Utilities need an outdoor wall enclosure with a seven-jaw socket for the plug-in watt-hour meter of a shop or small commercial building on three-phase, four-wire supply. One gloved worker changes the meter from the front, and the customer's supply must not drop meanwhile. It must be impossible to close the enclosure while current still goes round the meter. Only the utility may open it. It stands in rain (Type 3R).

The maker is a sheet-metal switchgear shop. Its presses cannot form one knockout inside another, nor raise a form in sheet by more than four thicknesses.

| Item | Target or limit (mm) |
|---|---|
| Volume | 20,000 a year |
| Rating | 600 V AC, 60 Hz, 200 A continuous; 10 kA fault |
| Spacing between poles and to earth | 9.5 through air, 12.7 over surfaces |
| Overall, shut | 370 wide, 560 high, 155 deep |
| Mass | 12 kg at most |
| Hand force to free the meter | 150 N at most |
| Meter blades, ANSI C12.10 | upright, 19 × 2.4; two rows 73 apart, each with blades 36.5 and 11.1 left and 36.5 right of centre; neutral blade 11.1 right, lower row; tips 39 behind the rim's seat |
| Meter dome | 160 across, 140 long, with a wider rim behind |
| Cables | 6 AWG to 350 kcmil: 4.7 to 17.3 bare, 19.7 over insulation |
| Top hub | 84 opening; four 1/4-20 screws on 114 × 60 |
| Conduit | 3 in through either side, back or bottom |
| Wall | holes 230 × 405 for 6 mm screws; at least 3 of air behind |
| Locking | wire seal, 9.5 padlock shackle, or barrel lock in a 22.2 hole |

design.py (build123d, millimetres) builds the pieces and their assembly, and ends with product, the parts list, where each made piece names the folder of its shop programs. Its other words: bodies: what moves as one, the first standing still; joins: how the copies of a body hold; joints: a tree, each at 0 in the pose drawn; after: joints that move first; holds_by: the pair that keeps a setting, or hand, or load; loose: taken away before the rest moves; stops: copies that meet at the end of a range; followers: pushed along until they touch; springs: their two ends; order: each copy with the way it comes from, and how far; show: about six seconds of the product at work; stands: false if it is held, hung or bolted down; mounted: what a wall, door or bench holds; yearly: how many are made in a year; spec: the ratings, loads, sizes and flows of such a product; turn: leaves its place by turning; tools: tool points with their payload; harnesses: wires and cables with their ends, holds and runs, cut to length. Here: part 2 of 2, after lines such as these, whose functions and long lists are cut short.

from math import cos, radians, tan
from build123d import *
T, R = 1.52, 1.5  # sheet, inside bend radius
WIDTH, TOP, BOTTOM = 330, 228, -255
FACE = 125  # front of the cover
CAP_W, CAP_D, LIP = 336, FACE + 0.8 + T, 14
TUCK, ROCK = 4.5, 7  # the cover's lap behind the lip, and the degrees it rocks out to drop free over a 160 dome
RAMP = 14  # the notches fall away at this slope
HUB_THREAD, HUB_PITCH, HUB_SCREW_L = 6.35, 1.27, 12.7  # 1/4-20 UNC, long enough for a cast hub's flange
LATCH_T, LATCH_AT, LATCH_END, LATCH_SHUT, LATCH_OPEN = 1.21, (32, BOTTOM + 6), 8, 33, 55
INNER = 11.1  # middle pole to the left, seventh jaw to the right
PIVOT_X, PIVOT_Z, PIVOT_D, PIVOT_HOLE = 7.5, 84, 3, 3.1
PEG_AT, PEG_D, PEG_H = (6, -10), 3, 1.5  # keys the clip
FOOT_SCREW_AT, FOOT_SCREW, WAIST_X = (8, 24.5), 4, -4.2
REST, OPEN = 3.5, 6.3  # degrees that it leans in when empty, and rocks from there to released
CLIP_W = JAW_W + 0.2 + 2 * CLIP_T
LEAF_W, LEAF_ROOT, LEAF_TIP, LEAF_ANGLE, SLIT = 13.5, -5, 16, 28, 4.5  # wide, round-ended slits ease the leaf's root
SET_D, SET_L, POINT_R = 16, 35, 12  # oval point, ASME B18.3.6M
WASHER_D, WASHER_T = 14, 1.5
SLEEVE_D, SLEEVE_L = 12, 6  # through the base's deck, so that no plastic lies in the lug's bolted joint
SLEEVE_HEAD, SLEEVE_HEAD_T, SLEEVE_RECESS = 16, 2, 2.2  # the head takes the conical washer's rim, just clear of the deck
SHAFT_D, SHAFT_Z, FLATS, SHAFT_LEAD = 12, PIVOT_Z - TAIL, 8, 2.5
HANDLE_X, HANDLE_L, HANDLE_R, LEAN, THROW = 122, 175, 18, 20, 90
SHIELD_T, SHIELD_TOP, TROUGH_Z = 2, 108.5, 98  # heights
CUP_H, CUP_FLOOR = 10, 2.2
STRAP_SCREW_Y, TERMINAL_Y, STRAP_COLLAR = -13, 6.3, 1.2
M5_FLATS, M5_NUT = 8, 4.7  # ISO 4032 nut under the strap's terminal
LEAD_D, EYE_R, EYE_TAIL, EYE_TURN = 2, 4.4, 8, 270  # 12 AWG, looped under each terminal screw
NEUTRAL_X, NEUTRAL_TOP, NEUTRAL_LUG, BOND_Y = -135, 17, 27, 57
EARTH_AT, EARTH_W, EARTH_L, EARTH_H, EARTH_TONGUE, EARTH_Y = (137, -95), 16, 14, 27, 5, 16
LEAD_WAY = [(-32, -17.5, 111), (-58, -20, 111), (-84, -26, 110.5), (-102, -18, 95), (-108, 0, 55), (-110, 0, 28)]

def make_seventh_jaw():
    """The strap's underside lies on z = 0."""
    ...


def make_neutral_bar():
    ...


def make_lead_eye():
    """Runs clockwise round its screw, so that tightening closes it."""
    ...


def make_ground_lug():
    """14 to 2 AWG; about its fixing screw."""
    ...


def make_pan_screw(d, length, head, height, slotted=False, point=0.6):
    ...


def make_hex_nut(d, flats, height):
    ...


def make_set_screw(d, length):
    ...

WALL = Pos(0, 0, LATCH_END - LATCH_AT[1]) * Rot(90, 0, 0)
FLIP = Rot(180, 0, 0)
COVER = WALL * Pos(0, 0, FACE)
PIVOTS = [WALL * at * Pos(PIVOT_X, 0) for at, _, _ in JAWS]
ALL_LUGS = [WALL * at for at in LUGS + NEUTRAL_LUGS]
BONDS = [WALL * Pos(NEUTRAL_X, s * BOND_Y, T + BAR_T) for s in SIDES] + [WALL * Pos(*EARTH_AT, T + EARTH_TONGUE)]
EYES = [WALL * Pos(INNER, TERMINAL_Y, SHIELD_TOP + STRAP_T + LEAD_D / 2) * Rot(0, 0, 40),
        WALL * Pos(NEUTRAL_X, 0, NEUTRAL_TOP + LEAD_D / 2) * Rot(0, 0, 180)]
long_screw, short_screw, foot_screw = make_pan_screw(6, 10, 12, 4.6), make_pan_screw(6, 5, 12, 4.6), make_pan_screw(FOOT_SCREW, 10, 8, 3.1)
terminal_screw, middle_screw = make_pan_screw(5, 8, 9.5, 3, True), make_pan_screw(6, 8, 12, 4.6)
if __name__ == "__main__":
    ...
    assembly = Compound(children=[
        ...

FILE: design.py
        WALL * Pos(INNER, 0, SHIELD_TOP) * make_seventh_jaw(),  # Seventh jaw-1
        WALL * Pos(INNER, STRAP_SCREW_Y, SHIELD_TOP - SHIELD_T - CUP_FLOOR) * FLIP * make_pan_screw(5, 5, 9.5, 3.7),  # Strap screw-1
        *[at * make_lead_eye() for at in EYES],  # Lead eye
        *[at * Pos(0, 0, LEAD_D / 2) * Rot(0, 0, 50) * terminal_screw for at in EYES],  # Terminal screw
        WALL * Pos(INNER, TERMINAL_Y, SHIELD_TOP - M5_NUT) * Rot(0, 0, 30) * make_hex_nut(5, M5_FLATS, M5_NUT),  # Terminal nut-1
        WALL * Pos(NEUTRAL_X, 0) * make_neutral_bar(),  # Neutral bar-1
        *[at * Pos(0, 0, WASHER_T) * middle_screw for at in BONDS[:2]],  # Bonding screw
        WALL * Pos(*EARTH_AT, T) * make_ground_lug(),  # Ground lug-1
        BONDS[2] * Pos(0, 0, WASHER_T) * long_screw,  # Ground lug screw-1
        WALL * Pos(*EARTH_AT, T) * Pos(0, EARTH_Y, EARTH_H + 2) * make_set_screw(6, 16),  # Ground wire screw-1
    ])


def point(place, *at):
    return list((place * Pos(*at)).position)


def way(place, *along):
    return list(Vector(point(place, *along)) - place.position)


def copies(name, count):
    return [f"{name}-{n + 1}" for n in range(count)]


def made(folder, material, finish, **more):
    return {"folder": folder, "material": material, "finish": finish, **more}


def bought(name, finish="zinc steel", **more):
    return {"bought": name, "finish": finish, **more}


def thread(d, pitch, length):
    return [{"male": True, "d": d, "pitch": pitch, "from": [0, 0, 0], "to": [0, 0, -length]}]


def lug_steps(n, bolt):
    return [{"put": [f"Lug-{n}"], "from": FRONT, "travel": 80},
            {"put": [f"Conical washer-{n}"], "from": BACK, "travel": 35}, {"put": [bolt], "from": BACK, "travel": 50},
            {"put": [f"Slide nut-{n}"], "from": way(ALL_LUGS[n - 1], 0, 1 if n in (2, 3, 4, 8) else -1, 0), "travel": 30},
            {"put": [f"Lug screw-{n}"], "from": FRONT, "travel": 45}]


FRONT, BACK = [0, -1, 0], [0, 1, 0]
STEEL, PAINT, TIN = "galvanised steel DX51D", "#787870 paint", "#c9c3b4 tin"
CONTACTS = ["Outer contact LH-1", "Middle contact RH-1", "Outer contact RH-1", "Outer contact RH-2", "Middle contact LH-1", "Outer contact LH-2"]
SIX = range(1, 7)
ROCKS = {"at": point(WALL, 0, TOP - LIP, FACE - T), "axis": [-1, 0, 0]}  # the cover rocks behind the edge of the lip
DOWN_RAMP, AWAY = WALL * Rot(-RAMP, 0, 0), 350  # its way off, until it is clear of the lever

product = {
    "name": "Ringless 7-jaw meter socket with lever bypass, 200 A",
    "yearly": 20000,
    "pieces": {
        "Box": made("box", STEEL, PAINT),
        "Top cap": made("top_cap", STEEL, PAINT),
        "Hub plate": made("hub_plate", STEEL, PAINT),
        "Bottom wall": made("bottom_wall", STEEL, PAINT),
        "Hasp ear": made("hasp_ear", "stainless steel 304", PAINT),
        "Cover": made("cover", STEEL, PAINT),
        "Cover pin": made("cover_pin", "cold-heading steel C10C", "zinc steel", set=True),
        "Latch": made("latch", "stainless steel 304", "stainless steel"),
        "Warning label": made("warning_label", "polyester film", "white plastic"),
        "Caution label": made("caution_label", "polyester film", "white plastic"),
        "Base block": made("base_block", "BMC", "black plastic"),
        "Outer contact RH": made("outer_contact_rh", "copper ETP", TIN),
        "Outer contact LH": made("outer_contact_lh", "copper ETP", TIN),
        "Middle contact RH": made("middle_contact_rh", "copper ETP", TIN),
        "Middle contact LH": made("middle_contact_lh", "copper ETP", TIN),
        "Moving contact": made("moving_contact", "brass C260", TIN),  # half hard
        "Spring clip": made("spring_clip", "steel C45", "zinc steel"),
        "Lug": made("lug", "aluminium 6061-T6", "tin"),
        "Slide nut": made("slide_nut", "aluminium 6061-T6", "tin"),
        "Bypass lever": made("bypass_lever", "steel C45", "zinc steel"),  # tempered to 24 HRC
        "Rotor": made("rotor", "PA6-GF30 V0", "black plastic"),
        "Bypass blade": made("bypass_blade", "copper ETP", TIN),  # contact grease on both ends
        "Left support": made("left_support", STEEL, "zinc steel"),
        "Right support": made("right_support", STEEL, "zinc steel"),
        "Shield": made("shield", "PC V0", "clear"),
        "Seventh jaw": made("seventh_jaw", "brass C260", TIN),  # hard temper
        "Neutral bar": made("neutral_bar", "copper ETP", TIN),
        "Lead eye": made("lead_eye", "copper ETP", "copper"),
        "Ground lug": made("ground_lug", "aluminium 6061-T6", "tin"),
        "Block screw": bought("ISO7045 M6x8"),
        "Ground lug screw": bought("ISO7045 M6x10"),
        "Support screw": bought("ISO7045 M6x5"),
        "Bonding screw": bought("ISO7045 M6x8"),
        "Hub screw": bought("pan head screw 1/4-20 x 1/2, ASME B18.6.3", material="steel", grams=5.5, threads=thread(HUB_THREAD, HUB_PITCH, HUB_SCREW_L)),
        "Foot screw": bought(f"ISO7045 M{FOOT_SCREW}x10"),
        "Strap screw": bought("ISO7045 M5x5"),  # 0.6 N m: it only locates the jaw, and bears on plastic
        "Shield screw": bought("TAPPING 3.5x13", "blackened steel"),
        "Slotted screw": bought("slotted pan head tapping screw ST4.8 x 13, ISO 1481", material="steel", grams=2.8, threads=thread(4.8, -1.6, 13)),
        "Terminal screw": bought("slotted pan head screw M5 x 8, ISO 1580", material="steel", grams=2.4, threads=thread(5, 0.8, 8)),
        "Terminal nut": bought("ISO4032 M5"),
        "Lug screw": bought(f"oval point socket set screw M{SET_D} x {SET_L}, ASME B18.3.6M", material="steel", grams=45,
                            threads=[{"male": True, "d": SET_D, "pitch": 2, "from": [0, 0, SET_L], "to": [0, 0, 3]}]),
        "Ground wire screw": bought("ISO4026 M6x16"),
        "Lug bolt": bought("ISO4017 M6x20"),
        "Neutral lug bolt": bought("ISO4017 M6x12"),
        "Sleeve": bought(f"headed compression limiter M6 x {SLEEVE_L}, bore 6.4, outside {SLEEVE_D}, head {SLEEVE_HEAD} x {SLEEVE_HEAD_T}, steel", material="steel", grams=5.2),
        "Conical washer": bought("conical spring washer M6, DIN 6796, 6.4 x 14 x 1.5", material="spring steel", grams=1.4),  # pressed flat
        "Pivot rivet": bought(f"RIVET {PIVOT_D}x{CLIP_W:.2f}"),
        "Latch rivet": bought("semi-tubular shoulder rivet 5 x 3.4 and 4 x 3, stainless", "stainless steel", material="stainless steel 304", grams=1.2, set=True),
        "Wave washer": bought("DIN137 M5", "stainless steel"),
        "Cup washer": bought("cup washer 14.5 x 4.2 x 0.7, stainless", "stainless steel", material="stainless steel 304", grams=0.8),
        "Push nut": bought("capped push nut for a 12 mm shaft", material="spring steel", grams=3.5),
    },
    "bodies": {
        "box": ["Box-1"],
        "cover": ["Cover-1", *copies("Cover pin", 2), "Latch rivet-1", "Wave washer-1", "Cup washer-1", "Warning label-1"],
        "latch": ["Latch-1"],
        "lever": ["Bypass lever-1", *copies("Rotor", 3), *copies("Bypass blade", 3), "Push nut-1"],
        **{f"rocker {n}": [f"Moving contact-{n}"] for n in SIX},
    },
    "joins": [
        ["Top cap-1", "Box-1", "weld"], ["Bottom wall-1", "Box-1", "weld"], ["Hasp ear-1", "Bottom wall-1", "weld"],  # spot welds
        *[[pin, "Cover-1", "stake"] for pin in copies("Cover pin", 2)],
        ["Latch rivet-1", "Cover-1", "stake"],
        ["Warning label-1", "Cover-1", "glue"], ["Caution label-1", "Shield-1", "glue"],
        *[[f"Rotor-{n}", f"Bypass blade-{n}", "overmould"] for n in (1, 2, 3)],
        ["Push nut-1", "Bypass lever-1", "press"],
    ],
    "joints": [
        # The cover rocks its pins off their ledges and slides down the ramps. Once out from under the lip it is free,
        # and over a meter it is then drawn straight forward
        {"name": "cover", "type": "turn-slide", "on": "box", "moves": "cover", "at": ROCKS["at"], "about": ROCKS["axis"],
         "axis": way(DOWN_RAMP, 0, -1, 0), "range": {"turn": [0, ROCK], "slide": [0, AWAY]},
         "after": {"cover.turn": ROCK}, "loose": True},
        {"name": "latch", "type": "hinge", "on": "cover", "moves": "latch", "at": point(COVER, *LATCH_AT, 0), "axis": FRONT,
         "range": [-LATCH_OPEN, LATCH_SHUT], "after": {"cover.turn": 0, "cover.slide": 0}, "holds_by": ["Wave washer-1", "Latch-1"]},
        {"name": "bypass", "type": "hinge", "on": "box", "moves": "lever", "at": point(WALL, 0, 0, SHAFT_Z), "axis": [-1, 0, 0],
         "range": [0, THROW], "after": {"cover.turn": ROCK, "cover.slide": AWAY}, "holds_by": ["Bypass blade-3", "Outer contact RH-1"]},  # raised, all six jaws pinch the blades
        *[{"name": f"jaw {n}", "type": "hinge", "on": "box", "moves": f"rocker {n}", "at": point(at, 0, 0, 0), "axis": way(at, 0, 1, 0),
           "range": [0, OPEN]} for n, at in zip(SIX, PIVOTS)],
    ],
    "stops": [{"joint": "bypass", "at": at, "between": [blade, "Base block-1"]} for at in (0, THROW) for blade in copies("Bypass blade", 3)]
    + [{"joint": "latch", "at": LATCH_SHUT, "between": ["Latch-1", "Hasp ear-1"]},
       {"joint": "latch", "at": -LATCH_OPEN, "between": ["Latch-1", "Cover-1"]}],  # at the lock's knockout
    "followers": [{"joint": f"jaw {n}", "between": [f"Moving contact-{n}", f"Bypass blade-{(n - 1) % 3 + 1}"], "toward": -1} for n in SIX],
    # Only the clip's leaf bends; its cheeks stand still on the rivet and the pegs
    "springs": [{"copy": f"Spring clip-{n}", "from": ["box", point(at, PEG_AT[0] - PIVOT_X + PEG_D / 2, CLIP_W / 2 - 1, PEG_AT[1])],
                 "to": [f"rocker {n}", point(at, -4.6, 0, LEAF_TIP)]} for n, at in zip(SIX, PIVOTS)],
    "harnesses": [{
        "name": "Neutral lead", "after": "Terminal screw-1",
        "ends": {name: {"on": on, "drawn": eye, "by": "screw", "at": point(at, -EYE_TAIL, EYE_R, 0), "out": way(at, -1, 0, 0.15)}
                 for name, on, eye, at in zip(("jaw", "bar"), ("Seventh jaw-1", "Neutral bar-1"), copies("Lead eye", 2), EYES)},
        "runs": [{"via": ["jaw", 209, *[point(WALL, *at) for at in LEAD_WAY], "bar"], "dressed": True}],
        "wires": [["N", "jaw.1", "bar.1", "AWG12 white 600 V", 0.1]]}],
    "order": [
        {"put": ["Bottom wall-1"]},
        {"put": ["Hasp ear-1"], "from": [0, 0, -1], "travel": 20},
        {"put": ["Box-1"], "from": [0, 0, 1], "travel": 30},
        {"put": ["Top cap-1"], "from": [0, 0, 1], "travel": 30},
        *[{"group": f"jaw {n}", "steps": [
            {"put": [contact]},
            {"put": [f"Moving contact-{n}"], "from": FRONT, "travel": 70},
            {"put": [f"Spring clip-{n}"], "from": way(at, 1, 0, 0), "travel": 30},
            {"put": [f"Pivot rivet-{n}"], "from": way(at, 0, 1, 0), "travel": 40}]} for n, contact, at in zip(SIX, CONTACTS, PIVOTS)],
        # Each rotor is moulded through its blade rather than pushed on
        *[{"group": f"rotor {n}", "steps": [{"put": [f"Bypass blade-{n}"]}, {"put": [f"Rotor-{n}"], "from": [1, 0, 0], "travel": 20}]} for n in (1, 2, 3)],
        {"group": "shield", "steps": [
            {"put": ["Shield-1"]},
            {"put": ["Terminal nut-1"], "from": FRONT, "travel": 15},
            {"put": ["Seventh jaw-1", "Caution label-1"], "from": FRONT, "travel": 30},
            {"put": ["Strap screw-1"], "from": BACK, "travel": 30}]},
        {"group": "block", "steps": [
            {"put": ["Base block-1"]},
            *[{"put": [f"@jaw {n}"], "from": FRONT, "travel": 80} for n in SIX],
            {"put": copies("Foot screw", 6) + copies("Sleeve", 6), "from": BACK, "travel": 45},
            *[step for n in SIX for step in lug_steps(n, f"Lug bolt-{n}")],
            *[{"put": [f"@rotor {n}"], "from": FRONT, "travel": 100} for n in (1, 2, 3)],
            {"put": ["@shield"], "from": FRONT, "travel": 40},
            {"put": copies("Shield screw", 2), "from": FRONT, "travel": 30},
            {"put": ["Left support-1"], "from": [-1, 0, 0], "travel": 40},
            {"put": ["Right support-1"], "from": [1, 0, 0], "travel": 40},
            {"put": copies("Slotted screw", 2), "from": FRONT, "travel": 40},
            {"put": ["Bypass lever-1"], "from": [1, 0, 0], "travel": 220},
            {"put": ["Push nut-1"], "from": [-1, 0, 0], "travel": 35}]},
        {"put": ["@block"], "from": FRONT, "travel": 135},
        {"put": copies("Block screw", 4) + copies("Support screw", 4), "from": FRONT, "travel": 135},
        {"group": "neutral", "steps": [{"put": ["Neutral bar-1"]}, *lug_steps(7, "Neutral lug bolt-1"), *lug_steps(8, "Neutral lug bolt-2")]},
        {"put": ["@neutral"], "from": FRONT, "travel": 135},
        {"put": ["Ground lug-1"], "from": FRONT, "travel": 135},
        {"put": copies("Conical washer", 11)[8:], "from": FRONT, "travel": 135},
        {"put": [*copies("Bonding screw", 2), "Ground lug screw-1", "Ground wire screw-1"], "from": FRONT, "travel": 135},
        {"put": copies("Lead eye", 2), "from": FRONT, "travel": 135},
        {"put": copies("Terminal screw", 2), "from": FRONT, "travel": 135},
        {"put": ["Hub plate-1"], "from": [0, 0, 1], "travel": 20},
        {"put": copies("Hub screw", 4), "from": [0, 0, 1], "travel": 20},
        {"group": "cover", "steps": [
            {"put": ["Cover-1"]},
            {"put": ["Cover pin-1"], "from": [-1, 0, 0], "travel": 15},
            {"put": ["Cover pin-2"], "from": [1, 0, 0], "travel": 15},
            {"put": ["Latch-1", "Warning label-1"], "from": FRONT, "travel": 15},
            {"put": ["Wave washer-1"], "from": FRONT, "travel": 15},
            {"put": ["Cup washer-1"], "from": FRONT, "travel": 15},
            {"put": ["Latch rivet-1"], "from": BACK, "travel": 15}]},
        {"put": ["@cover"], "turn": {**ROCKS, "angle": ROCK}, "path": [way(DOWN_RAMP, 0, -TUCK - 0.5, 0), [0, -150, 0]]},
    ],
    "show": [{"move": {"latch": LATCH_SHUT}, "seconds": 0.6}, {"move": {"latch": -20}, "seconds": 0.6},
             {"move": {"cover.turn": ROCK}, "seconds": 0.5}, {"move": {"cover.slide": AWAY}, "seconds": 1},
             {"move": {"bypass": THROW}, "seconds": 1.5}, {"move": {"bypass": 0}, "seconds": 1},
             {"move": {"cover.slide": 0}, "seconds": 0.8}, {"move": {"cover.turn": 0}, "seconds": 0.4}],
    "spec": {
        "volts": 600, "amps": 200, "hz": 60, "ka": 10, "watts_lost": 25, "cooling": "air", "grams": 10500, "size": [CAP_W, 140, 491],
        # All seven jaws mate with the meter and all eight lugs with cables; the wall holes are 230 x 405
        "mates": [["Outer contact RH-1", "socket meter"], ["Top cap-1", "hub 84"], ["Lug-1", "cable 350 kcmil"], ["Box-1", "holes 230"]],
        "swap": {"pull": FRONT, "grip": "Base block-1", "release": "cover", "live": False, "tools": True},
        "work": [{"drive": "bypass", "by": "hand", "out": "jaw 3", "travel": 6.1}],
        "loads": [{"joint": "bypass", "newtons": 150}],
    },
    "stands": False,
    "mounted": ["Box-1"],
}
